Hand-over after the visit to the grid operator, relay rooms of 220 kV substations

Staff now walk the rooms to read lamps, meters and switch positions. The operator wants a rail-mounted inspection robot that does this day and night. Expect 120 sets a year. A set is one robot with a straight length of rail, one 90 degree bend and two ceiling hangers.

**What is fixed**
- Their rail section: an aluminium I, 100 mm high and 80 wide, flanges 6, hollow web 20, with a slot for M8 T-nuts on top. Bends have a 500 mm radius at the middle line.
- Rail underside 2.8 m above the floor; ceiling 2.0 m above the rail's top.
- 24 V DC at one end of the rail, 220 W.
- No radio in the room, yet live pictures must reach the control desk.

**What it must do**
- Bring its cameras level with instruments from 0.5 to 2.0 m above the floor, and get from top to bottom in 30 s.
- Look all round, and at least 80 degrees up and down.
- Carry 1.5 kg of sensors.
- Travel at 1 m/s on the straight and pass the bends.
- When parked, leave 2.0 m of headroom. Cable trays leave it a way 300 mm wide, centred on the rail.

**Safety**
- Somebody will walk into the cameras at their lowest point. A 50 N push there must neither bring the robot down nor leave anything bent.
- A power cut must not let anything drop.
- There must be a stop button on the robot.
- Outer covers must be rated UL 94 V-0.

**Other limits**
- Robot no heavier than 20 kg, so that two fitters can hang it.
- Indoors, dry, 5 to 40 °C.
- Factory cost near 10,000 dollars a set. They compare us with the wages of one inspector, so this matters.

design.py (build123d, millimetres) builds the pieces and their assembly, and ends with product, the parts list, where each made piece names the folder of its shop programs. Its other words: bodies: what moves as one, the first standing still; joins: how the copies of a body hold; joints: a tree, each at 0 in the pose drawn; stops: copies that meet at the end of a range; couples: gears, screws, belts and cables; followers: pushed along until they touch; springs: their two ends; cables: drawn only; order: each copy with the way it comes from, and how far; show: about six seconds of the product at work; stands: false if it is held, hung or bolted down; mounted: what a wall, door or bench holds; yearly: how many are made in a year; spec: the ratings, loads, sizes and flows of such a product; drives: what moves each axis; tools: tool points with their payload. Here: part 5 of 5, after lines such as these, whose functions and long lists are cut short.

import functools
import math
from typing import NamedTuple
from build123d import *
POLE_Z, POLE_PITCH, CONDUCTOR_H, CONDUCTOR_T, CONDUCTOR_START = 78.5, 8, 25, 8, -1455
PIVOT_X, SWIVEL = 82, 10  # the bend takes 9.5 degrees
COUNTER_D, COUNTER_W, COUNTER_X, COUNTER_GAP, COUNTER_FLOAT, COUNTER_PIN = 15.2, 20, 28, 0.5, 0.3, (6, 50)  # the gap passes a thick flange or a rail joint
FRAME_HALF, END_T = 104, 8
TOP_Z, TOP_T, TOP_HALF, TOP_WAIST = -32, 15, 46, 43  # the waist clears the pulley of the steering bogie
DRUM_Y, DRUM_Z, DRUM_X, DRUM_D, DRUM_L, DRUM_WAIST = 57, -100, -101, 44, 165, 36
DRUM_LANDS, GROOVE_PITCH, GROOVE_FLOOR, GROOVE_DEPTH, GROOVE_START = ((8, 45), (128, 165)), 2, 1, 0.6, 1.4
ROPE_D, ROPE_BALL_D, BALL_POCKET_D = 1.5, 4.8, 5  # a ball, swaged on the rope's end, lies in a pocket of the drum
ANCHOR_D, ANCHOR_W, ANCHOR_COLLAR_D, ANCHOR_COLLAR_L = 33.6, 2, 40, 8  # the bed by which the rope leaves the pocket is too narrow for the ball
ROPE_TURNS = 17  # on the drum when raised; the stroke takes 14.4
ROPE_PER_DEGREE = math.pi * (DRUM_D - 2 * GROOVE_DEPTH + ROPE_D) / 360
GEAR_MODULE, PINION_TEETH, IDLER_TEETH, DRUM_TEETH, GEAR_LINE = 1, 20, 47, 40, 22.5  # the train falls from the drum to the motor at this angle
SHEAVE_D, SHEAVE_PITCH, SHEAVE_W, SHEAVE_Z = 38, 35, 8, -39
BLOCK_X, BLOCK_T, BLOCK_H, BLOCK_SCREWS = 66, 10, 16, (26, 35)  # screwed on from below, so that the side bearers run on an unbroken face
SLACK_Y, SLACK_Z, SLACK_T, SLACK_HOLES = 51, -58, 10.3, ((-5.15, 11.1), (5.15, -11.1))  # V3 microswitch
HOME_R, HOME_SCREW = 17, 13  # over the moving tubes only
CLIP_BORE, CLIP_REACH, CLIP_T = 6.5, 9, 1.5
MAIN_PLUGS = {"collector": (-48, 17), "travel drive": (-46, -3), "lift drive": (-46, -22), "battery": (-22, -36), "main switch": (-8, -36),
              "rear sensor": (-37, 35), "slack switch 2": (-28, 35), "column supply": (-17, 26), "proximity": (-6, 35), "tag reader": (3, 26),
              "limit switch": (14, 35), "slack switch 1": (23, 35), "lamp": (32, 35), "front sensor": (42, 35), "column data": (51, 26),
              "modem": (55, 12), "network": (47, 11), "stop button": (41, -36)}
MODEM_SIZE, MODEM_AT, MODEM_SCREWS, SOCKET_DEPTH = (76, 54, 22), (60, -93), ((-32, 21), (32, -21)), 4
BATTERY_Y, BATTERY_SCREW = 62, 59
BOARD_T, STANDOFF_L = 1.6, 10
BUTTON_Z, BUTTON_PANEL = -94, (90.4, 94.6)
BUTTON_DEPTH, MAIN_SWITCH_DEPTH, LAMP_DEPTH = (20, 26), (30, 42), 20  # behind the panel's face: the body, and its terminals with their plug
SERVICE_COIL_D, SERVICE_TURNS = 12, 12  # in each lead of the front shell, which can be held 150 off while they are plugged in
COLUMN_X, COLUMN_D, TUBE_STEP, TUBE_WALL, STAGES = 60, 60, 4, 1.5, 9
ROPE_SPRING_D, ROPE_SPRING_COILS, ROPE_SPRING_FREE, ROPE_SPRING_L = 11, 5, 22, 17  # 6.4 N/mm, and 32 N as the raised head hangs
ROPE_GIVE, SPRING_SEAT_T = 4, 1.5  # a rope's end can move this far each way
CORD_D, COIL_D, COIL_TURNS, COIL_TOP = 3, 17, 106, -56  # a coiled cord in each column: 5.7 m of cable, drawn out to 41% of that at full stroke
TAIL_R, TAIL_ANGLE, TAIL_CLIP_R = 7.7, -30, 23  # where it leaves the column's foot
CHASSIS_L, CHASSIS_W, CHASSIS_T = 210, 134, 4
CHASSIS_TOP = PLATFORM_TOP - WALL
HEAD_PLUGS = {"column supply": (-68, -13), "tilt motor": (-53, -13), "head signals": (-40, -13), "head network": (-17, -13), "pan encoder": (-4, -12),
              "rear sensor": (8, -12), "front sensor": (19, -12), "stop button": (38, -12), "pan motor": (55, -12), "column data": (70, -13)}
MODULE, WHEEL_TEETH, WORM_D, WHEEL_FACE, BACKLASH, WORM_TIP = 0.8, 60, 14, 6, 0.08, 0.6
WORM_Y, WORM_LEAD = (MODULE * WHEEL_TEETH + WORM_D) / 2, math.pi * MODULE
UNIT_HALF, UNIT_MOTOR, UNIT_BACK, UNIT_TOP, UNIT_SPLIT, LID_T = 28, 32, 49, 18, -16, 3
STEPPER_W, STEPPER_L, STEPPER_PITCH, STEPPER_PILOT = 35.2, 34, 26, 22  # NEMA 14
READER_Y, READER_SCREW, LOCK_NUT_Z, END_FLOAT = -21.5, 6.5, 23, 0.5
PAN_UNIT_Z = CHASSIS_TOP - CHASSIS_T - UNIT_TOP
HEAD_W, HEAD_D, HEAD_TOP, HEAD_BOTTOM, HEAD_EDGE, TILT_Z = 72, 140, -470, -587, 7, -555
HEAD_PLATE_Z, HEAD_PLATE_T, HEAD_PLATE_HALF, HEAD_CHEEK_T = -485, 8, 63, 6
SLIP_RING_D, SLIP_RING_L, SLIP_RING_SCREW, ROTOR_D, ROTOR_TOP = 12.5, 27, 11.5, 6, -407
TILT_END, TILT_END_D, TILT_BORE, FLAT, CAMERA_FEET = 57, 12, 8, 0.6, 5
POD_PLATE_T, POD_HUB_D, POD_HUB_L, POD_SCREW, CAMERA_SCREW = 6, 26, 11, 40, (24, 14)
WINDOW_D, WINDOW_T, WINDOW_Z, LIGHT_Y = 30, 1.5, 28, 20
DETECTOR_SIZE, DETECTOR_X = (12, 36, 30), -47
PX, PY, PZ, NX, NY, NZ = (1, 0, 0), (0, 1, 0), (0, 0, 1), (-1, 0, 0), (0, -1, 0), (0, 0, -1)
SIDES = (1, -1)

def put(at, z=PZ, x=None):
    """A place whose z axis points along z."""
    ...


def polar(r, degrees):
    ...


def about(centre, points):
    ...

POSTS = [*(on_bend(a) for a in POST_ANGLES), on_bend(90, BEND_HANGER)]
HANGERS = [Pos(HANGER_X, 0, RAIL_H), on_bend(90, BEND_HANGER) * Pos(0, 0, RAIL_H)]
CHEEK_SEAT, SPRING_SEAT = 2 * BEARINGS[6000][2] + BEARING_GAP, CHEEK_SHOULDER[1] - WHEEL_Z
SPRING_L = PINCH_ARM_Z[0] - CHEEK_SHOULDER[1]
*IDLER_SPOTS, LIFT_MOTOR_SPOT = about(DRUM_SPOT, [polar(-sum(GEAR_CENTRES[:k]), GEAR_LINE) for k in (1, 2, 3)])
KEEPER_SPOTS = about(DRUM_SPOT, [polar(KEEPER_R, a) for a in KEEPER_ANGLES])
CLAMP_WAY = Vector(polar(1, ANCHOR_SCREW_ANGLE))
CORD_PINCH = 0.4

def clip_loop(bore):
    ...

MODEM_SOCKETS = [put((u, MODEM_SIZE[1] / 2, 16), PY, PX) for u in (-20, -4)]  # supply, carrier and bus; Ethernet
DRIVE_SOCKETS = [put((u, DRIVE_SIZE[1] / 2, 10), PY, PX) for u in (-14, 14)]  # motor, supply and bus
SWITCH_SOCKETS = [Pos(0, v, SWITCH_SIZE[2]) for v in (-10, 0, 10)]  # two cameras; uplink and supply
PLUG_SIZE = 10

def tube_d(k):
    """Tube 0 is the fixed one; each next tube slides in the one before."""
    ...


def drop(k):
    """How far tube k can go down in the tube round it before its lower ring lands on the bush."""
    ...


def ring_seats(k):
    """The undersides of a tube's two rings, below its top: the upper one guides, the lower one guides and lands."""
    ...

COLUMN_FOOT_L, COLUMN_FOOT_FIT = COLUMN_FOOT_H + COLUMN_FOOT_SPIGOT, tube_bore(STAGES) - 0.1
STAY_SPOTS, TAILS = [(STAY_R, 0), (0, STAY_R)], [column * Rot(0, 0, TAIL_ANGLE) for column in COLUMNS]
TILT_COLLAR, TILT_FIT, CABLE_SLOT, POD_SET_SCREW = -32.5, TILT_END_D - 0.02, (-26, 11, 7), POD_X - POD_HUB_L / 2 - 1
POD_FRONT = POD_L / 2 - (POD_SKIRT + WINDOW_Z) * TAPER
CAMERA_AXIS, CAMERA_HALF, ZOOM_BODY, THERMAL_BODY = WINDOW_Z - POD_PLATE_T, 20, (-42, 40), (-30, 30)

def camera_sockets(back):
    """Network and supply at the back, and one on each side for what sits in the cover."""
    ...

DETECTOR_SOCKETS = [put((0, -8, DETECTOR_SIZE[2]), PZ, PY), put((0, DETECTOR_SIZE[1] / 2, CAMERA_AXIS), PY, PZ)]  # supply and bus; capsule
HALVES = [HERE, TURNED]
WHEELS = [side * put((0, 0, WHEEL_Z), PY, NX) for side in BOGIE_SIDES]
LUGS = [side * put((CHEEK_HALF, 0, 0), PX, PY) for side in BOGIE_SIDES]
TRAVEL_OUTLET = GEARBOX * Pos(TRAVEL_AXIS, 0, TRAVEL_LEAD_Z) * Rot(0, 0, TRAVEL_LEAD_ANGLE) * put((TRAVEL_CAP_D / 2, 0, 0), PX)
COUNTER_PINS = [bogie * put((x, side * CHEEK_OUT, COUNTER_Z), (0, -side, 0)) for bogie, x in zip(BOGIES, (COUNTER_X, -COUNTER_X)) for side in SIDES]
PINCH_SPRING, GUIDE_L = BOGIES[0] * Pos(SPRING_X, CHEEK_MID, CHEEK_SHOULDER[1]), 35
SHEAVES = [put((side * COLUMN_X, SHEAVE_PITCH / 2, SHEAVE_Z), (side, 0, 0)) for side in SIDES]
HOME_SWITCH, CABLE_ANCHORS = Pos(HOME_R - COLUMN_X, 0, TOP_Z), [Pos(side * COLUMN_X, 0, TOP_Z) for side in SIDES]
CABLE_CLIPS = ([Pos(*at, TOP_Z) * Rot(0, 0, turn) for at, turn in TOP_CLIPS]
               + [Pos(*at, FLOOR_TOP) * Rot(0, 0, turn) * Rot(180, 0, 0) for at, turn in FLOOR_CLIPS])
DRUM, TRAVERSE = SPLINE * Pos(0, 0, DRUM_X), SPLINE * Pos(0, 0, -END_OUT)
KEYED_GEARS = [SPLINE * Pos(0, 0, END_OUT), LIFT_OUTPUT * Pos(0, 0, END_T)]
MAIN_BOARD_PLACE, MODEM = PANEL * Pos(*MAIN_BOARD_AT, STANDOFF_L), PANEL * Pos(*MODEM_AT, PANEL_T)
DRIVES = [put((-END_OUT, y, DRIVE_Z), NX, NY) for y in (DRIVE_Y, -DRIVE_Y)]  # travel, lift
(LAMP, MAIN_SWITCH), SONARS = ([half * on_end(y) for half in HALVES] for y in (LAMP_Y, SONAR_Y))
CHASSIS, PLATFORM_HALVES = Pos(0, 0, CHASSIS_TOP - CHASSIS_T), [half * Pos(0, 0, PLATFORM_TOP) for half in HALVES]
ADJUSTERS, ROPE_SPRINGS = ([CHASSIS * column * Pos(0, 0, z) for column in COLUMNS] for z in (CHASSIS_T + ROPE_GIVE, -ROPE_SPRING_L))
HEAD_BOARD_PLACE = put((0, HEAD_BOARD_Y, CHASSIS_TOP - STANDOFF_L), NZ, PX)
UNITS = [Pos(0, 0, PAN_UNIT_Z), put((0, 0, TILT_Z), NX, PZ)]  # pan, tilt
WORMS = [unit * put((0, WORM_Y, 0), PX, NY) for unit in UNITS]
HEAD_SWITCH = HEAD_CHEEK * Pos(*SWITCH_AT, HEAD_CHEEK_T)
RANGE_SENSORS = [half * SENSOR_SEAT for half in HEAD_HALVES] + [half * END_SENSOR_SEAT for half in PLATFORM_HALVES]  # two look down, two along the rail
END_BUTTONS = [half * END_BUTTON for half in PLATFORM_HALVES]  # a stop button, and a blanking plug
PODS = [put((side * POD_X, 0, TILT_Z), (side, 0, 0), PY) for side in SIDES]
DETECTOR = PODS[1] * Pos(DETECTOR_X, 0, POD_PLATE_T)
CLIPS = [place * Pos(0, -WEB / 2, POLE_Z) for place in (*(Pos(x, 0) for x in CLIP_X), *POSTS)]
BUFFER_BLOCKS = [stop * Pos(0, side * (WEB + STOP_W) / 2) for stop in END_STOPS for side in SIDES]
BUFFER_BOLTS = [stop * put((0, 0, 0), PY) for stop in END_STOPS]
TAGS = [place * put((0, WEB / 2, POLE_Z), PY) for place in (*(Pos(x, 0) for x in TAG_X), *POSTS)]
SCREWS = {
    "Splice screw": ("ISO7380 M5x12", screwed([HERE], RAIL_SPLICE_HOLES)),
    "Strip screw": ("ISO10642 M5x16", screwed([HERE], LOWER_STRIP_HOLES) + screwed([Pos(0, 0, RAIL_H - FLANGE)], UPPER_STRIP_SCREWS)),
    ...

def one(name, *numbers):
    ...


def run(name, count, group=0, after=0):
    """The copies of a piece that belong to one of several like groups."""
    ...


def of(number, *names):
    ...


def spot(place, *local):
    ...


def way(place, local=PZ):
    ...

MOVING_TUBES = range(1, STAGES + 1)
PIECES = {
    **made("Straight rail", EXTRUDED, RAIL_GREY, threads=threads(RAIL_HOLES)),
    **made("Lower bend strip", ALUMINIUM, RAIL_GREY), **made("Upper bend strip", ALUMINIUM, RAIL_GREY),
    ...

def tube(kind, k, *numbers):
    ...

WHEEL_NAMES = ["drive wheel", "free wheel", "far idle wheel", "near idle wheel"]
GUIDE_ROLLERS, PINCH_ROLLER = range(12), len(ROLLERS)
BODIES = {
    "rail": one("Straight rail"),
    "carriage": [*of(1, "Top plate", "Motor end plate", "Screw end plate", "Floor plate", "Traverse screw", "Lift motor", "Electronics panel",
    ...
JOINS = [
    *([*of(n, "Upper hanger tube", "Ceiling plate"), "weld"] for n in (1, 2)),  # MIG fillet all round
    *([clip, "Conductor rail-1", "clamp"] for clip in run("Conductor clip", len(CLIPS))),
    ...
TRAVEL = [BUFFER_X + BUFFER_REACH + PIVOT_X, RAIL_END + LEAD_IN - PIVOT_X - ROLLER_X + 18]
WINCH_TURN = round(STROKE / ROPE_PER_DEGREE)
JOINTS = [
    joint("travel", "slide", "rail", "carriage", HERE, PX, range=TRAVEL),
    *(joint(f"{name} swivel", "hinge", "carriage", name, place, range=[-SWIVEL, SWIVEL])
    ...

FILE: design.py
# The motor turns the cross shaft, and its belt the one drive wheel; the other three roll freely, so that none skids in the bend.
# Couples are listed from each driven joint back to its motor
COUPLES = [
    *({"follows": name, "drive": "travel", "between": [f"Tyre-{w + 1}", "Straight rail-1"], "friction": True} for w, name in enumerate(WHEEL_NAMES)),
    {"follows": "cross shaft", "drive": WHEEL_NAMES[0], "between": one("Travel pulley", 2, 1), "belt": "Travel belt-1"},
    {"follows": "idler 1", "drive": "winch", "ratio": -DRUM_TEETH / IDLER_TEETH, "between": of(1, "Idler gear", "Drum gear")},
    {"follows": "idler 2", "drive": "idler 1", "ratio": -1, "between": one("Idler gear", 2, 1)},
    {"follows": "lift motor shaft", "drive": "idler 2", "ratio": -IDLER_TEETH / PINION_TEETH, "between": ["Lift pinion-1", "Idler gear-2"]},
    {"follows": "drum traverse", "drive": "winch", "ratio": GROOVE_PITCH / 360, "between": of(1, "Traverse nut", "Traverse screw"), "left": True},
    {"follows": "lift", "drive": "winch", "ratio": ROPE_PER_DEGREE, "drum": "Drum-1"},
    {"follows": "pan worm", "drive": "pan", "ratio": WHEEL_TEETH, "between": of(1, "Worm", "Worm wheel")},
    {"follows": "tilt worm", "drive": "tilt", "ratio": -WHEEL_TEETH, "between": of(2, "Worm", "Worm wheel")},
]
# Each tube goes down by its weight until its own ring lands. Until then it stands on the collar of the next, and the whole nest on the column's foot.
FOLLOWERS = [{"joint": f"tubes {tube_d(k)}", "between": tube("Column tube", STAGES - 1, 1) + one("Column foot"), "toward": 1} for k in range(1, STAGES)]
# Nothing drives the swivels: the flange steers a bogie by all four lower rollers, on the straight and in the bend; one roller is named
FOLLOWERS += [{"joint": f"{name} swivel", "between": [f"Roller outer-{n}", "Straight rail-1"], "pushed": True}
              for name, n in (("drive bogie", 8), ("idle bogie", 12))]
FOLLOWERS += [{"joint": "pinch lever", "between": [f"Roller outer-{PINCH_ROLLER}", "Straight rail-1", "Upper bend strip-1"], "toward": 1}]


def cable(d, finish, *legs):
    """A smooth cable through the points of each leg (body, points)."""
    points = [(body, Vector(spot(Pos(*p)))) for body, run_of_points in legs for p in run_of_points]
    chords = [(b - a).normalized() for (_, a), (_, b) in zip(points, points[1:])]
    ways = [(a + b).normalized() for a, b in zip(chords[:1] + chords, chords + chords[-1:])]
    return {"d": d, "finish": finish, "through": [[body, [round(v, 2) for v in p], [round(v, 3) for v in w]] for (body, p), w in zip(points, ways)]}


BEND_DIAMETERS = 3


def lead(d, *legs, finish="black rubber"):
    """A lead that runs straight from corner to corner of each leg (body, corners), and takes each in a bend of three diameters."""
    bodies, corners = zip(*((body, Vector(spot(Pos(*p)))) for body, run_of_corners in legs for p in run_of_corners))
    runs = [b - a for a, b in zip(corners, corners[1:])]
    ways = [r.normalized() for r in runs]
    turns = [math.radians(u.get_angle(v)) for u, v in zip(ways, ways[1:])]
    wanted = [0, *(BEND_DIAMETERS * d * math.tan(turn / 2) for turn in turns), 0]
    room = [min(1, r.length / max(a + b, 0.01)) for r, a, b in zip(runs, wanted, wanted[1:])]
    points = [(bodies[0], corners[0], ways[0])]
    for k, turn in enumerate(turns, 1):
        u, v, reach = ways[k - 1], ways[k], wanted[k] * min(room[k - 1:k + 1])
        crown = corners[k] + (v - u) * reach / (2 + 2 * math.cos(turn / 2))
        bend = [(corners[k] - u * reach, u), *[(crown, (u + v).normalized())] * (turn > 1), (corners[k] + v * reach, v)]
        for p, w in bend:
            if min((p - points[-1][1]).length, (p - corners[-1]).length) > 0.5:
                points.append((bodies[k], p, w))
    points.append((bodies[-1], corners[-1], ways[-1]))
    return {"d": d, "finish": finish, "through": [[body, [round(c, 2) for c in p], [round(c, 3) for c in w]] for body, p, w in points]}


def swinging_lead(d, body, place, *legs):
    """A lead that leaves a moving body along the z axis of place, and hangs free as far as its first leg."""
    rest = lead(d, *legs)
    return rest | {"through": [[body, spot(place), way(place)], *rest["through"]]}

def coiled(d, across, turns, place, before, after):
    """A cord with a close coil about the z axis of place. Its tails run along the coil's wall, the first from the x axis; before and after are their legs."""
    r, body, quarters = across / 2, after[0], round(4 * turns)

    def on_wall(degrees, z):
        return place * Rot(0, 0, degrees) * Pos(r, 0, z)

    coil = [(on_wall(90 + 360 * turns * k / quarters, r + d * turns * k / quarters), PY) for k in range(quarters + 1)]
    run_in, run_out = ((on_wall(*at), (0, *polar(1, 20))) for at in ((45, 0.87 * r), (135 + 360 * turns, 1.13 * r + d * turns)))
    first = lead(d, before, (body, outlet(on_wall(0, 0), 0)))
    last = lead(d, (body, outlet(on_wall(180 + 360 * turns, across + d * turns), 0)), after)
    return first | {"through": [*first["through"], *([body, spot(p), way(p, along)] for p, along in (run_in, *coil, run_out)), *last["through"]]}


def outlet(place, *heights):
    return [tuple((place * Pos(0, 0, z)).position) for z in heights]


def main_plug(name, *out):
    """The plug, and the corners at which its lead stands so far out from it."""
    return outlet(MAIN_BOARD_PLACE * Pos(*MAIN_PLUGS[name], BOARD_T + 5), 0, *out)


def head_plug(name, *out):
    return outlet(HEAD_BOARD_PLACE * Pos(*HEAD_PLUGS[name], BOARD_T + 5), 0, *out)


def socket(unit, place, out):
    return outlet(unit * place, out, -SOCKET_DEPTH)


def ropes(x):
    """From the drum over its sheave, and from there down the middle of the column."""
    over = [(x, *about((SHEAVE_PITCH / 2, SHEAVE_Z), [polar(SHEAVE_PITCH / 2 + 0.1, a)])[0]) for a in range(0, 180, 15)]
    return [cable(ROPE_D, "stainless steel", ("carriage", [(x, SHEAVE_PITCH - 0.2, DRUM_Z), (x, SHEAVE_PITCH, SHEAVE_Z - 4), *over, (x, 0, SHEAVE_Z)])),
            cable(ROPE_D, "stainless steel", ("carriage", [(x, 0, SHEAVE_Z)]), ("platform", [(x, 0, ADJUSTERS[0].position.Z + 2)]))]


def wraps(start):
    """From its ball along the bed and up into the groove, and round to where it leaves for the sheave; they stay on the drum as it turns."""
    low, high, first = (ANCHOR_D + ROPE_D) / 2, (DRUM_D + ROPE_D) / 2 - GROOVE_DEPTH + 0.1, start - GROOVE_START
    climb = [(*polar(low + (high - low) * max(0, k - 1) / 4, -45 * k), start - ANCHOR_W / 2) for k in (0, 0.2, 0.5, 1, 2, 3, 4)]
    turns = [(*polar(high, -45 * k), first + GROOVE_PITCH * k / 8) for k in range(6, 8 * ROPE_TURNS + 3)]
    return cable(ROPE_D, "stainless steel", ("drum", [tuple((DRUM * Pos(*p)).position) for p in climb + turns]))


def through_clip(n, dx=0, dz=0):
    """Along +y through the loop of clip n, so far off its middle."""
    x, y, z = (CABLE_CLIPS[n - 1] * Pos(clip_loop(CLIP_BORE))).position
    return [(x + dx, y + along, z + dz) for along in (-7, 7)]


def to_clip(name, out, side, dx, dz):
    """From a plug along the face of the main board, through a way in the panel, and through the first clip under that end of the top plate."""
    plug, (x, y, z) = main_plug(name, out)
    way_x, way_z = side * (77 + 2 * dx), TOP_Z - 4.5 + dz
    across = [(way_x - side * 8, y, z)] * (side > 0)
    return [plug, (x, y, z), *across, (way_x, y, way_z), (way_x, -43, way_z), *through_clip(2 - side, side * dx, dz)]


def slack_lead(n, side):
    end_x, (dx, dz) = side * (BLOCK_X - SLACK_T / 2), (-1.1, 1.1)
    return lead(2, ("carriage", [*to_clip(f"slack switch {n}", 13.5, side, dx, dz), (side * 95, -6, -35), (side * 95, 10, -35), *through_clip(3 - side, side * dx, dz),
                                 (side * 91, 69, -38), (end_x, 69, SLACK_Z), (end_x, SLACK_Y + 8, SLACK_Z)]))


def to_end_face(place, z):
    """From above to the plug of a lamp or obstacle sensor."""
    behind = outlet(place, -LAMP_DEPTH - 9, -LAMP_DEPTH)
    return [(*behind[0][:2], z), *behind]


def service_lead(before, start, along, after):
    """A lead of the front shell. Its coil lies under the line from start, and takes up the slack as the shell closes."""
    d, start, along = 2, Vector(start), Vector(along)
    end = start + along * (SERVICE_COIL_D + d * (SERVICE_TURNS + 0.5) + BEND_DIAMETERS * d)
    return coiled(d, SERVICE_COIL_D, SERVICE_TURNS + 0.5, put(start - (0, 0, SERVICE_COIL_D / 2), along, PZ),
                  ("carriage", [*before, tuple(start - along * BEND_DIAMETERS * d)]), ("carriage", [tuple(end), *after]))


def column_cord(n, name, out):
    """Over its anchor, coiled round the rope, and through a clip under the chassis. The coil goes down closed, with the platform."""
    x, top, low, tail = CABLE_ANCHORS[n].position.X, TOP_Z - (CORD_D - CORD_PINCH) / 2, -456, CHASSIS * TAILS[n]
    turns = COIL_TURNS + (90 - TAIL_ANGLE - 180 * n) / 360
    plug, under = main_plug(name, out), clip_loop(CORD_D).Z
    clipped = [tuple((tail * Pos(r, 0, z)).position) for r, z in ((TAIL_R, CHASSIS_T + COLUMN_FOOT_L), (TAIL_R, under), (TAIL_CLIP_R + 15, under))]
    return coiled(CORD_D, COIL_D, turns, put((x, 0, COIL_TOP), NZ, NY),
                  ("carriage", [*plug, (x, plug[1][1], top), (x, -TOP_HALF, top), (x, -COIL_D / 2, top)]),
                  ("platform", [*clipped, (*clipped[-1][:2], low), *head_plug(name, head_plug(name)[0][2] - low)[::-1]]))


def over_pan_unit(y, depth):
    """Down inside the dome, and along the way in the chassis to the room beside the gear unit."""
    return [(-22, y, ROTOR_TOP + 6.5), (-22, y, CHASSIS_TOP - 2), (-35, y, CHASSIS_TOP - 2), (-35, y, -depth)]


def rotor_lead(name, y, depth, *route):
    return lead(1.8, ("platform", [(0, 0.8 * y, ROTOR_TOP - 2), (0, 0.8 * y, ROTOR_TOP + 6.5), *over_pan_unit(y, depth), *route,
                                   *head_plug(name, depth + head_plug(name)[0][2])[::-1]]))


def capsule_lead(d, x, y, *route):
    return lead(d, ("head", [(x, y, HEAD_PLATE_Z - SLIP_RING_L), (x, y, HEAD_PLATE_Z - SLIP_RING_L - 7), *route]))


def camera_lead(side, port, back):
    """With a loop for the tilt into the slot of the tilt shaft, along its bore, and under the camera to its back."""
    x, z, pod = -CABLE_SLOT[0] - 3 * side, TILT_Z + 1.2 * side, PODS[side < 0]
    under = [tuple((pod * Pos(u, 0, POD_PLATE_T + CAMERA_FEET / 2)).position) for u in (0, back - 7)]
    return lead(2, ("head", [*socket(HEAD_SWITCH, SWITCH_SOCKETS[port], x + 4)[::-1], (x, -47, -570), (x, -26, -570)]),
                ("pods", [(x, -18, z), (x, 0, z), *under, *socket(pod * Pos(0, 0, POD_PLATE_T), camera_sockets(back)[0], 7)]))


def detector_lead():
    """From the slip ring, beside the cameras' leads through the tilt shaft, and under the thermal camera."""
    x, low, plug = -CABLE_SLOT[0], HEAD_PLATE_Z - SLIP_RING_L, socket(DETECTOR, DETECTOR_SOCKETS[0], 6)
    behind, across, level = DETECTOR_X + 9, DETECTOR_SOCKETS[0].position.Y, POD_PLATE_T + CAMERA_FEET / 2
    under = [(1, -2.2, level), (-10, across, level), (behind, across, level), (behind, across, POD_PLATE_T + DETECTOR_SIZE[2] + 6)]
    return lead(1.4, ("head", [(4.5, 0, low), (4.5, 0, low - 5), (x + 4, -20, low - 5), (x + 6, -56, -536), (x, -56, -570), (x, -26, -570)]),
                ("pods", [(x, -18, TILT_Z), (x, 1, TILT_Z), (x - 12, 1, TILT_Z + 2.2), *(tuple((PODS[1] * Pos(*p)).position) for p in under), *plug]))


def cover_leads(pod, side, socket_x, half):
    """From a socket in the side of a camera or of the detector; long enough to be plugged in while the cover stands beside the pod."""
    return [lead(0.8, ("pods", [tuple((pod * Pos(x, side * y, WINDOW_Z + z)).position)
                                for x, y in ((socket_x, half - SOCKET_DEPTH), (socket_x, 25), (43, 25), (48, LIGHT_Y), (POD_FRONT - 5, LIGHT_Y))]), finish=colour)
            for z, colour in ((1.2, "red plastic"), (-1.2, "black plastic"))]


# Supply rails
#   24 V line, 11 A (16 A peak): conductor rail (30 A) > collector (20 A) > 2.5 mm2 cores > 20 A fuse and choke on the main board. Only the rail feeds it.
#   24 V drives, 10 A (14 A peak): from the line through two 16 A stop relays in series, each read back, with a fuse for each branch.
#     With the first relay closed, a transistor precharges the drives through 10 ohms across the second, for 0.3 s at most and only while the stop loop is whole.
#     The relays' coils hang on the line through the main switch, both stop buttons, both slack rope switches and the limit switch. If one of these opens,
#     or the rail is switched off from the floor, all four motors lose their supply and both brakes close.
#     To wind a slack rope in, or to back off a limit, the controller can bridge those three switches, but not the stop buttons.
#     The controller limits what travel draws from the supply to 4.5 A, the lift to 2 A, and pan and tilt to 1 A; with the auxiliary 1 A that is 204 W.
#   24 V auxiliary, 1 A: from the line or the battery, each through its own diode and 3 A fuse, and then through the main switch.
#     The battery holds up controllers, modem and cameras; it can reach neither the rail nor the drives.
#   5 V, 1 A: a step-down converter on each board. 12 V, 0.7 A: from the Ethernet switch to the cameras.
# Drivers and inputs, each with its own cable of several cores
#   Travel motor (7 A peak), brake and encoder: servo drive 1. Lift motor (6 A peak), brake and encoder: servo drive 2. Their phases are 0.75 mm2.
#   Each drive: main board, 10 A fuse, two cores of 1.3 mm2 and RS-485.
#   Tag reader, modem: main board, RS-485. Proximity switch, obstacle sensors, stop loop: main board inputs. Lamp: main board output. The sounder is on the board.
#   One stop button, the lamp and the front obstacle sensor sit in the front shell, and each of their leads has a coil of 0.47 m.
#   Head board: two coiled polyurethane cords. In the rear column auxiliary 24 V and drives' 24 V (a 1 A fuse each), and the loop of the platform's stop button (6 x 0.14 mm2 in all);
#     in the front one three twisted pairs, for RS-485 and the modem's Ethernet.
#   Pan and tilt steppers: its two drivers (1 A), on the drives' 24 V. Encoders: its inputs. Range sensors: a channel each of its I2C multiplexer.
#   Discharge sensor: the detector in its pod, which shares the channel of one downward range sensor, at another address.
#   All that goes to the head passes the slip ring: tilt motor 4 ways, 5 V and tilt encoder 4, two I2C channels 4, 24 V and Ethernet 6.
#   Cameras: the Ethernet switch. Fill lights and microphone: their camera.
#   Leads that pass a bore end in JST GH plugs, 5.7 x 4.2 end on, which go through with them.
#   Plugs at the main board, by their ways: stop loop PH 2, 24 V sensors PH 3, tag reader PH 4, network PH 5, lamp XH 2, battery XH 3, main switch XH 4, modem XH 5.
#   Plugs at the head board, by their ways: stop loop PH 2, column supply GH 6, tilt motor GH 5, column data GH 6, head network GH 7, head signals GH 8, pan motor XH 4, 5 V sensors PH 4.
CABLES = [
    *ropes(COLUMN_X), *ropes(-COLUMN_X), *(wraps(start) for start, _ in DRUM_LANDS),
    lead(6.5, ("idle bogie", [(20 - PIVOT_X, -34, POLE_Z), (-36, -36, POLE_Z), (-30, -72, 60)]),
         ("carriage", [(-44, -80, 10), (-80, -80, -18), *main_plug("collector", 18)[::-1]])),
    lead(3, ("idle bogie", [(20 - PIVOT_X, 34, POLE_Z), (-42, 36, POLE_Z), (-34, 68, 60)]),
         ("carriage", [(-32, 72, -37), *through_clip(6)[::-1], *through_clip(5)[::-1], (-30, -60, -37), (-37, -73, -37), *main_plug("tag reader", 10)[::-1]])),
    lead(2, ("drive bogie", [(PIVOT_X - 20, -34, POLE_Z), (44, -36, POLE_Z), (36, -68, 60)]),
         ("carriage", [(20, -80, -6), (-27, -80, -28), *main_plug("limit switch", 17)[::-1]])),
    lead(3, ("carriage", [*main_plug("battery", 10), (-95, -73, -128), (-95, -70, -177), *through_clip(7), (-99, -28, -173), (-99, 28, -173), *through_clip(8),
                          (-95, 69, -170), (-72, BATTERY_Y, -162), (-52, BATTERY_Y, -162)])),
    lead(3, ("carriage", [*main_plug("main switch", 10), (-59, -73, -128), (-82, -71, -133), (-99, -57, -131), (-99, -42, -131), (-99, -42, -80),
                          *outlet(MAIN_SWITCH, -MAIN_SWITCH_DEPTH[1] - 11, -MAIN_SWITCH_DEPTH[1])])),
    lead(5.5, ("carriage", [*main_plug("travel drive"), (-133, -62, -88), (-131, -12, -104), *socket(DRIVES[0], DRIVE_SOCKETS[1], 17)])),
    lead(5.5, ("carriage", [*main_plug("lift drive"), (-122, -58, -103), socket(DRIVES[1], DRIVE_SOCKETS[1], 0)[1]])),
    swinging_lead(6.5, "drive bogie", TRAVEL_OUTLET,
                  ("carriage", [(-60, 41, -137), (-80, 38, -138), (-100, 8, -100), (-128, 16, -94), *socket(DRIVES[0], DRIVE_SOCKETS[0], 28)])),
    lead(6, ("carriage", [(FRAME_HALF - 172, *LIFT_MOTOR_SPOT), (-90, -52, -147), (-88, -34, -104), *socket(DRIVES[1], DRIVE_SOCKETS[0], 30)])),
    lead(3, ("carriage", [*main_plug("modem", 10), (26, -72, -55), *socket(MODEM, MODEM_SOCKETS[0], 11)])),
    lead(3, ("carriage", [*main_plug("network", 16), (34, -77, -53), *socket(MODEM, MODEM_SOCKETS[1], 13)])),
    service_lead([*main_plug("stop button", 16), (70, -79, -117)], (64, -79, BUTTON_Z), NX,
                 [(x, 3 + BUTTON_DEPTH[0] - BUTTON_PANEL[1], BUTTON_Z) for x in (12, PLUG_SIZE / 2)]),
    service_lead([*to_clip("lamp", 10, 1, 0, -1.5), (97, -9, -50), (97, 44, -50)], (120, 42, -50), NY, [(120, -6, -62), *to_end_face(LAMP, -70)]),
    service_lead([*to_clip("front sensor", 6.5, 1, 1.1, 1.1), (100, -8, -38), (101, 18, -45)], (135, 12, -45), NY, to_end_face(SONARS[0], -62)),
    lead(2, ("carriage", [*to_clip("rear sensor", 6.5, -1, 1.1, 1.1), (-98, -6, -36), (-99, 24, -50), *to_end_face(SONARS[1], -54)])),
    slack_lead(1, 1), slack_lead(2, -1),
    lead(2, ("carriage", [*main_plug("proximity", 8), (-47, -70.6, -35), (-47, -42, -37), *((HOME_R - COLUMN_X, y, -48) for y in (-30, -9))])),
    column_cord(0, "column data", 20), column_cord(1, "column supply", 12),
    lead(2.4, ("platform", [*head_plug("pan motor", 9), (50, -14, -446), (50, WORM_Y - STEPPER_W / 2, -446)])),
    lead(1.6, ("platform", [(0, READER_Y, PAN_UNIT_Z + UNIT_TOP + 5), (0, READER_Y, -411), (-14, -14, -407), (-22, -5, -410), *over_pan_unit(-5, 445)[1:],
                            (-33, -30, -445), (-14, -30, -446), *head_plug("pan encoder", 11)[::-1]])),
    rotor_lead("tilt motor", 2, 456), rotor_lead("head signals", 0, 453), rotor_lead("head network", -2, 450, (-34, -35, -450)),
    lead(1.6, ("platform", [*outlet(RANGE_SENSORS[2], 8, 16), (-82, -44, -458), (8, -44, -458), *head_plug("rear sensor", 14)[::-1]])),
    lead(1.6, ("platform", [*outlet(RANGE_SENSORS[3], 8, 18), (82, -20, -448), (58, -28, -452), *head_plug("front sensor", 15)[::-1]])),
    lead(2, ("platform", [*head_plug("stop button", 9), (30, -50, -449), (-76, -50, -449),
                          *outlet(END_BUTTONS[0], -BUTTON_DEPTH[1] - 8, -BUTTON_DEPTH[1])])),
    capsule_lead(1.8, 0, 3, (0, WORM_Y - STEPPER_W / 2, -519)),
    capsule_lead(1.8, 0, -3, (4, -30, -517), *socket(HEAD_SWITCH, SWITCH_SOCKETS[2], 9)),
    capsule_lead(1.4, -3, 0, (-16, -10, -513), (-29, -18, -513), (-29, READER_Y, TILT_Z), (-UNIT_TOP - 5, READER_Y, TILT_Z)),
    capsule_lead(1.4, 3, -2, (16, -20, -517), (16, -58, -512), (8, -58, -556), *outlet(RANGE_SENSORS[0], 16, 8)),
    capsule_lead(1.4, 3, 2, (24, 6, -519), (24, 57, -524), *outlet(RANGE_SENSORS[1], 26, 8)),
    camera_lead(1, 0, ZOOM_BODY[0]), camera_lead(-1, 1, THERMAL_BODY[0]), detector_lead(),
    *(pair for side in SIDES for pair in cover_leads(PODS[0], side, ZOOM_BODY[0] + 10, CAMERA_HALF)),
    *cover_leads(PODS[1], -1, THERMAL_BODY[0] + 10, CAMERA_HALF), *cover_leads(PODS[1], 1, DETECTOR_X, DETECTOR_SIZE[1] / 2),
]


def step(copies, side=None, travel=30, **more):
    return {"put": copies, **({"from": list(side), "travel": travel} if side else {}), **more}


def group(name, *steps):
    return {"group": name, "steps": list(steps)}


def driven(name, *numbers, clear_by=2):
    """Steps that drive these screws, each along its own axis."""
    what, places = SCREWS[name]
    sides = {}
    for n in numbers or range(1, len(places) + 1):
        sides.setdefault(tuple(way(places[n - 1])), []).append(f"{name}-{n}")
    return [step(copies, side, float(what.split("x")[-1]) + clear_by) for side, copies in sides.items()]


def nth(count, number):
    return range(count * number + 1, count * (number + 1) + 1)


def bearing(name, *numbers):
    return [c for n in numbers for c in of(n, f"{name} outer", f"{name} inner")]


def roller_steps(*numbers):
    return [step([f"Roller spacer-{n}" for n in numbers], PZ, 10), step(bearing("Roller", *numbers), PZ, 10), *driven("Roller screw", *numbers)]


def shaft_end_steps(n, out):
    return [step(one("Shaft end washer", n), out, 5), *driven("Shaft end screw", n)]


def pinch_steps():
    """The lever with its roller, and how it goes onto the cheek of the drive wheel."""
    lever = group("pinch lever", step(one("Pinch lever")), step(one("Roller spacer", PINCH_ROLLER), NY, 5), step(bearing("Roller", PINCH_ROLLER), NY, 10),
                  *driven("Pinch roller screw"))
    return lever, [step(one("Pinch spring"), PZ, 5), step(["@pinch lever"], NY, 30), step(one("Pinch pivot"), NY, 24), step(one("Spring guide"), PZ, 45)]


def cheek_steps(w, *more):
    n, out, back = w + 1, way(WHEELS[w]), way(WHEELS[w], NZ)
    inner, outer = (step(bearing("Wheel bearing", k), out, CHEEK_SEAT + 2) for k in nth(2, w))
    outside = [step(one("Axle spacer", w), out, 17), *shaft_end_steps(n, out)] if w else []
    return [group(f"tyred hub {n}", step(one("Wheel hub", n)), step(one("Tyre", n), out, 20)),
            group(f"wheel {n}", step(one("Axle", n)), step(one("Key", n), PZ, 5), step([f"@tyred hub {n}"], out, 52)),
            group(f"cheek {n}", step(one("Bogie cheek", n)), inner, step([f"@wheel {n}"], back, 45), step(one("Bearing spacer", n), out, 33), outer,
                  *outside, step(one("Catch lug", n), way(LUGS[w]), 15),
                  *driven("Lug screw", *nth(2, w)), *roller_steps(n), *more)]


def counter_roller_steps(n):
    return [step(one("Counter roller", n), PZ, 16), step(one("Counter roller pin", n), way(COUNTER_PINS[n - 1], NZ), COUNTER_PIN[1] + 2)]


def bogie_steps(b, beam_copy, on_far_cheek, *more):
    return [*cheek_steps(2 * b, *on_far_cheek), *cheek_steps(2 * b + 1),
            group(f"bogie {b + 1}", step([beam_copy]), step(one("Swivel pin", b + 1), PZ, 46), step(run("Dowel", 2, b), PZ, 12), *roller_steps(*nth(4, b + 1)),
                  *(s for n in nth(2, b) for s in counter_roller_steps(n)), *(step([f"@cheek {n}"], PZ, 30) for n in nth(2, b)),
                  *driven("Cheek screw", *nth(4, b)), step(run("Side bearer", 4, b), NZ, 8), *more)]


def sheave_steps(n):
    inward = way(SHEAVES[n - 1], NZ)
    return [group(f"sheave {n}", step(one("Sheave", n)), step(bearing("Roller", 12 + n), way(SHEAVES[n - 1]), 10)),
            group(f"sheave block {n}", step(one("Sheave block", n)), step(one("Roller spacer", 12 + n), inward, 5), step([f"@sheave {n}"], inward, 10),
                  *driven("Roller screw", 12 + n), step(one("Slack rope switch", n), inward, 12), *driven("Slack switch screw", *nth(2, n - 1)))]


def column_steps(n):
    """Each tube goes in from above with its rings and bush on, and gets its collar from below."""
    tubes = [group(f"tube {k} of column {n}", step(tube("Column tube", k, n)),
                   *[step(tube("Guide ring", k, 2 * n - r), PZ, ring_seats(k)[1 - r] + 4) for r in (0, 1)] * (k > 0),
                   *[step(tube("Guide bush", k, n), NZ, 30)] * (k < STAGES))
             for k in range(STAGES + 1)]
    nest = [s for k in MOVING_TUBES for s in (step([f"@tube {k} of column {n}"], PZ, 360), *[step(tube("Stop collar", k, n), NZ, 12)] * (k < STAGES))]
    return [*tubes, group(f"column {n}", step([f"@tube 0 of column {n}"]), step(one("Column flange", n), PZ, 130), *nest, step(one("Column foot", n), NZ, 40))]


def gear_unit_steps(u, *first):
    n, unit = u + 1, UNITS[u]
    out, motor_side = way(unit), way(unit, PX)
    return [group(f"lid {n}", step(one("Gear lid", n)), step(bearing("Output bearing", 2 * n - 1), out, 10), *[step(run("Tilt stop pin", 2), out, 8)] * u),
            *[group("pinned wheel", step(one("Worm wheel", n)), step(one("Tilt stop pin", 3), out, 14))] * u,
            group(f"housing {n}", step(one("Gear housing", n)), step(one("Wave spring", n), way(unit, NZ), 35),
                  step(bearing("Output bearing", 2 * n), way(unit, NZ), 35),
                  step(bearing("Worm bearing", n), motor_side, 60)),
            group(f"worm drive {n}", step(of(n, "Stepper motor", "Stepper shaft")), step(one("Worm", n), way(unit, NX), 22), *driven("Worm set screw", n)),
            group(f"gear unit {n}", *first, step([f"@lid {n}"], out, 80), step(["@pinned wheel"] if u else one("Worm wheel", n), out, 70), *driven("Wheel set screw", n),
                  step([f"@housing {n}"], out, 75),
                  *driven("Lid screw", *nth(4, u)), step([f"@worm drive {n}"], motor_side, 58, lead=WORM_LEAD, at=spot(WORMS[u])),
                  *driven("Stepper screw", *nth(4, u)),
                  step(one("Worm washer", n), way(unit, NX), 6), *driven("Worm end screw", n), step(one("Encoder ring", n), out, 40),
                  step(one("Shaft nut", n), out, 35), step(one("Encoder head", n), out, 15), *driven("Encoder screw", *nth(2, u)))]


def pod_steps(n, units, window, capsules):
    out = way(PODS[n - 1])
    return [group(f"pod cover {n}", step(one("Pod cover", n)), step([window], PY, 5), step(capsules, path=[list(Vector(NY) * 16), list(Vector(out) * -60)])),
            group(f"pod {n}", step(one("Pod plate", n)), step(units, out, 10), *driven("Camera screw", *nth(4, n - 1)))]


def pod_on_shaft(n):
    """The camera's lead is drawn through the plate and plugged in at its back; the cover's leads are plugged in before it closes."""
    out = way(PODS[n - 1])
    return [step(one("Tilt seal", n), out, 22), step([f"@pod {n}"], out, 20), *driven("Pod set screw", n), step([f"@pod cover {n}"], out, 55),
            *driven("Pod screw", *nth(4, n - 1))]


def hanger_steps(n):
    low, high = nth(4, n - 1), nth(2, n + 3)
    return [group(f"lower hanger {n}", step(one("Hanger tube", n)), *(step(one("Hanger sleeve", k), NZ, 45) for k in reversed(low)),
                  *(step(one("Hanger sleeve", k), PZ, 270) for k in high)),
            group(f"hanger {n}", step(one("Ceiling plate", n)), step(one("Upper hanger tube", n), NZ, 10), step([f"@lower hanger {n}"], NZ, 290),
                  *driven("Hanger bolt", *high), step(one("Hanger nut", *high), way(HANGERS[n - 1], NX), 18))]


def shell_steps(n, fitting, *end_fittings):
    front = way(HALVES[n - 1], NY)
    return group(f"shell {n}", step(one("Body shell", n)), step(one("Shield", n), front, 20), *driven("Shield screw", *nth(6, n - 1)),
                 step([fitting], front, 30), step(one("Button nut", n), way(HALVES[n - 1], PY), 24),
                 *(s for copy, nut, place in (*end_fittings, (f"Obstacle sensor-{n}", n + 2, SONARS[n - 1]))
                   for s in (step([copy], way(place), 22), step(one("Lamp nut", nut), way(place, NZ), 18))))


# The rear shell goes on first, and is wired through the open front; the front one is plugged in while it stands off, on its coiled leads.
# The column flanges are screwed tight with both feet on a gauge bar, so that the columns run parallel.
# Each rope lies on its sheave before the block goes on; ropes and cords hang from the anchors, and are fed into the columns as these come up.
# Tyres are moulded onto their hubs, the endless belt is laid round both pulleys and goes on with them while the gearbox is slid in,
# the conductor is bent into its clips, and cables are threaded before the covers close; the steps give the nearest straight move
PINCH_GROUP, PINCH_STEPS = pinch_steps()
ORDER = [
    PINCH_GROUP, *bogie_steps(0, "Drive beam-1", PINCH_STEPS, step(one("Limit switch"), PX, 70), *driven("Collector screw", 1, 2)),
    *bogie_steps(1, "Idle beam-1", [], step(of(1, "Tag reader", "Current collector"), PX, 70), *driven("Collector screw", 3, 4, 5, 6)),
    *(group(f"idler {n}", step(one("Idler gear", n)), *(step(bearing("Idler bearing", k), PX, 18) for k in nth(2, n - 1))) for n in (1, 2)),
    *sheave_steps(1), *sheave_steps(2), *column_steps(1), *column_steps(2),
    group("cross shaft", step(one("Cross shaft")), step(one("Key", 7), PZ, 5)),
    group("belt drive", step(run("Travel pulley", 2)), step(one("Travel belt"), in_place="wound")),
    group("drum", step(one("Drum")), step(one("Traverse nut"), NX, 20), step(of(1, "Spline nut", "Spline shaft"), PX, 190), *driven("Spline nut screw"),
          step(run("Rope ball", 2), NZ, 10), step(run("Rope washer", 2), way(DRUM, CLAMP_WAY), 8), *driven("Rope clamp screw")),
    group("motor end", step(one("Motor end plate")), step(bearing("Spline bearing", 1), PX, 10), step(run("Idler pin", 2), NX, 30),
          step(of(1, "Lift motor", "Lift motor output"), NX, 30), *driven("Lift motor screw")),
    group("panel", step(one("Electronics panel")), step(run("Standoff", 4), PY, 12), step(of(1, "Main board", "Modem"), NY, 10),
          *driven("Board screw", *nth(4, 0)), *driven("Module screw", 1, 2)),
    group("floor", step(one("Floor plate")), step(["@column 1"], PZ, 260), step(["@column 2"], PZ, 260), *driven("Column screw"), step(one("Battery"), PZ, 20),
          *driven("Battery screw"), step(one("Cable clip", 7, 8), PZ, 10), *driven("Cable clip screw", 7, 8)),
    *gear_unit_steps(0, step(one("Pan shaft")), step(one("Pan seal"), PZ, 62)), *gear_unit_steps(1, step(one("Tilt shaft")), step(one("Slot grommet"), NY, 8)),
    *pod_steps(1, one("Zoom camera"), "Glass window-1", run("Fill light", 2)),
    *pod_steps(2, of(1, "Thermal camera", "Discharge detector"), "Germanium window-1", of(1, "Microphone", "Discharge sensor")),
    group("tilt side", step(one("Head cheek")), step(["@gear unit 2"], PX, 40), *driven("Tilt unit screw"), step(one("Ethernet switch"), PX, 20),
          *driven("Switch screw"), *pod_on_shaft(1), *pod_on_shaft(2)),
    group("head shell 1", step(one("Head shell")), step(one("Range sensor"), path=[[0, 0, 10], [0, 70, 0]]), step(run("Tie rod", 2), PY, 70),
          *driven("Head shell screw", 3, 4)),
    group("head shell 2", step(one("Head shell", 2)), step(one("Range sensor", 2), path=[[0, 0, 10], [0, -70, 0]])),
    *(group(f"platform shell {n}", step(one("Platform shell", n)), step(one("Range sensor", n + 2), path=[[10 * side, 0, 0], [0, 60 * side, 0]]),
            step([fitting], way(END_BUTTONS[n - 1]), 30), step(one("Button nut", n + 2), way(END_BUTTONS[n - 1], NZ), 24))
      for n, side, fitting in zip((1, 2), SIDES, ("Stop button-2", "Blanking plug-2"))),
    group("stay", step(one("Stay plate")), step(one("Stay bush"), PZ, 5)),

    group("platform", step(one("Platform chassis")), step(run("Standoff", 4, 1), PZ, 12), step(run("Stay post", 2), NZ, 16), step(["@gear unit 1"], NZ, 20),
          *driven("Pan unit screw"), step(one("Head board"), NZ, 10), *driven("Board screw", *nth(4, 1)), step(one("Head plate"), NZ, 10),
          *driven("Pan flange screw"), step(of(1, "Slip ring", "Slip ring rotor"), NZ, 82), *driven("Slip ring screw"), step(["@stay"], PZ, 8),
          *driven("Stay screw"), step(run("Rope adjuster", 2), PZ, 40), step(run("Rope spring", 2), NZ, 32), step(run("Spring seat", 2), NZ, 28),
          step(one("Rope nut", 1, 3), NZ, 14), step(one("Rope nut", 2, 4), NZ, 10)),
    shell_steps(1, "Stop button-1", ("Status lamp-1", 1, LAMP)), shell_steps(2, "Blanking plug-1"),
    group("robot", step(one("Top plate")), step(run("Dowel", 2, 2), PX, 10), step(run("Dowel", 2, 3), NX, 10),
          step(run("Swivel bush", 2), NZ, 15),
          step(["@sheave block 1"], NZ, 20), step(["@sheave block 2"], NZ, 20), *driven("Block screw"), step(one("Proximity switch") + run("Cable anchor", 2), NZ, 10),
          *driven("Proximity screw"), *driven("Anchor screw"), step(run("Cable clip", 6), NZ, 10), *driven("Cable clip screw", *nth(6, 0)),
          step(["@bogie 1"], PZ, 33), step(["@bogie 2"], PZ, 33), step(run("Swivel washer", 2), NZ, 18), step(run("Swivel nut", 2), NZ, 16),
          step(of(1, "Travel motor", "Travel motor output"), NZ, 25), *driven("Gearbox screw"), step(["@cross shaft"], PY, 70), *shaft_end_steps(6, NY),
          step(one("Cross shaft spacer"), PY, 52), step(one("Key", 5, 6), PZ, 5), step(["@belt drive"], PY, 17),
          *shaft_end_steps(1, PY), *shaft_end_steps(5, PY),
          step(["@motor end"], PX, 180), *driven("Top plate screw", 1, 2), step(["@drum"], NX, 40), step(run("Rope keeper", len(KEEPER_SPOTS)), NX, 10),
          step(one("Screw end plate"), NX, 15), *driven("Top plate screw", 3, 4),
          step(one("Traverse screw"), NX, 62), *driven("Traverse flange screw"), step(bearing("Spline bearing", 2), NX, 10), step(one("Spline washer"), NX, 5),
          *driven("Shaft end screw", 7), step(["@idler 1"], PX, 20), step(["@idler 2"], PX, 20), step(run("Idler washer", 2), PX, 5),
          *driven("Idler screw"), *(step(one("Gear key", n + 1), way(gear, PY), 3) for n, gear in enumerate(KEYED_GEARS)),
          step(of(1, "Drum gear", "Lift pinion"), PX, 25), *driven("Gear set screw"),
          step(["@floor"], NZ, 135), *driven("Floor plate screw"), step(["@panel"], NY, 40), *driven("Panel screw"),
          step(run("Servo drive", 2), NX, 10), *driven("Module screw", 3, 4, 5, 6), step(["@platform"], NZ, 40), *driven("Column foot screw", clear_by=35),
          step(run("Cord clip", 2), NZ, 10), *driven("Cord clip screw"),
          step(["@tilt side"], NX, 50), *driven("Head cheek screw"), step(["@head shell 1"], NY, 130), step(["@head shell 2"], PY, 70),
          *driven("Head shell screw", 1, 2, 5, 6, 7, 8),
          *(s for n, out in ((1, NY), (2, PY)) for s in (step([f"@platform shell {n}"], out, 72), step(one("Hatch", n), out, 25))), *driven("Platform screw"),
          *driven("Hatch screw"), step(["@shell 2"], PY, 130), step(one("Lamp nut", 2), path=[[2, 0, 0], [0, -100, 0]]),
          step(one("Main switch"), way(MAIN_SWITCH), 45), step(["@shell 1"], NY, 130), *driven("Shell floor screw"), *driven("Shell side screw")),
    *hanger_steps(1), *hanger_steps(2),
    *(group(f"buffer {n + 1}", step(one("Buffer block", n + 1)), step(one("End buffer", n + 1), way(place, PX), 12)) for n, place in enumerate(BUFFER_BLOCKS)),
    group("bend", step(one("Lower bend strip")), step(run("Bend post", len(POSTS)) + of(1, "End post", "Splice"), PZ, 10), step(one("Upper bend strip"), PZ, 10),
          *driven("Strip screw")),
    step(one("Straight rail")), step(["@bend"], PX, 65), *driven("Splice screw"), step(run("T-nut", 2), NX, 480), step(run("Hanger foot", 2), PZ, 10),
    *driven("Slot screw"), *driven("Foot bolt"),
    step(run("Rail nut", 2), NZ, 14), step(["@hanger 1"], PZ, 60), step(["@hanger 2"], PZ, 60), *driven("Hanger bolt", *nth(8, 0)), step(run("Hanger nut", 4), PY, 16),
    step(run("Hanger nut", 4, 1), PX, 16),
    *(step(one("Conductor clip", n + 1), way(place, NY), 35) for n, place in enumerate(CLIPS)), *driven("Clip screw"),
    step(one("Conductor rail"), (-1, -1, 0), 50), *(step(one("Position tag", n + 1), way(place), 35) for n, place in enumerate(TAGS)),
    step(run("Limit magnet", 2), NZ, 5), step(["@robot"], NX, 1660), step(one("Feed cap"), NX, 50), *driven("Feed cap screw"),
    *(s for n, place in enumerate(BUFFER_BOLTS) for s in (step([f"@buffer {2 * n + 1}"], way(place), 35), step([f"@buffer {2 * n + 2}"], way(place, NZ), 35),
                                                          *driven("Buffer bolt", n + 1), step(one("Rail nut", n + 3), way(place, NZ), 22))),
]

product = {
    "name": "Rail-hung inspection robot",
    "yearly": 120,
    "pieces": PIECES,
    "bodies": BODIES,
    "joins": JOINS,
    "joints": JOINTS,
    "couples": COUPLES,
    "followers": FOLLOWERS,
    "stops": [{"joint": "travel", "at": TRAVEL[0], "between": ["Tyre-3", "End buffer-1"]},
              *({"joint": f"tubes {tube_d(k)}", "at": 0, "between": tube("Stop collar", k, 1) + tube("Column tube", k - 1, 1)} for k in range(1, STAGES)),
              *({"joint": f"tubes {tube_d(k)}", "at": drop(k), "between": tube("Guide ring", k, 2) + tube("Guide bush", k - 1, 1)} for k in range(1, STAGES)),
              *({"joint": f"rope end {n}", "at": at, "between": [f"{name}-{n}", "Platform chassis-1"]}
                for n in (1, 2) for at, name in ((-ROPE_GIVE, "Rope adjuster"), (ROPE_GIVE, "Spring seat")))],
    "springs": [{"copy": "Pinch spring-1", "from": ["drive bogie", spot(PINCH_SPRING)], "to": ["pinch lever", spot(PINCH_SPRING, 0, 0, SPRING_L)]},
                *({"copy": f"Rope spring-{n}", "from": [f"rope end {n}", spot(place)], "to": ["platform", spot(place, 0, 0, ROPE_SPRING_L)]}
                  for n, place in enumerate(ROPE_SPRINGS, 1))],
    # Travel: 0.32 N m x 8 x 0.78 on a 60 mm wheel, and 7 A at the peak. The pinch roller alone lets the tyre pass 0.6 x 165 = 99 N; 20 N gives 1 m/s2.
    # With the head lowered the controller travels at 0.3 m/s at most, and stops for what the platform's range sensors see.
    # Winch: 0.19 N m x 35 x 2 x 0.75 would give 10 N m at 3.3 A; its drive is limited to 3 A, which keys and spline bear, and 8 kg with the payload asks 1.7 N m.
    # Pan and tilt: 0.09 N m at speed x 60 x 0.35; the worms hold without current.
    "drives": [{"joint": "travel", "by": of(1, "Travel motor", "Travel motor output"), "rated": 65, "peak": 85, "speed": 1200, "brake": True},
               {"joint": "winch", "by": of(1, "Lift motor", "Lift motor output"), "rated": 5, "peak": 9, "speed": 260, "brake": True},
               {"joint": "pan", "by": of(1, "Stepper motor", "Stepper shaft"), "rated": 1.5, "peak": 3, "speed": 60},
               {"joint": "tilt", "by": of(2, "Stepper motor", "Stepper shaft"), "rated": 1.5, "peak": 3, "speed": 40}],
    # The payload is the sensor set, of which the cameras are drawn as well
    "tools": [{"on": "Tilt shaft-1", "at": spot(UNITS[1]), "payload_kg": 1.5}],
    "cables": CABLES,
    "order": ORDER,
    "show": [{"move": {"travel": -700}, "seconds": 1.4}, {"move": {"winch": 0.55 * WINCH_TURN}, "seconds": 1.6},
             {"move": {"pan": 150, "tilt": 35}, "seconds": 1},
             {"move": {"pan": 180, "tilt": -60}, "seconds": 0.8}, {"move": {"winch": 0, "pan": 0, "tilt": 0}, "seconds": 1.4},
             {"move": {"travel": 0}, "seconds": 1}],
    # The rail hangs 2.8 m or more over the room's floor, which keeps belt and gears out of reach; here z = 0 lies under the raised head
    "stands": False,
    "mounted": run("Ceiling plate", 2),
    "spec": {"grams": 42000, "volts": 24, "watts": 220},
}
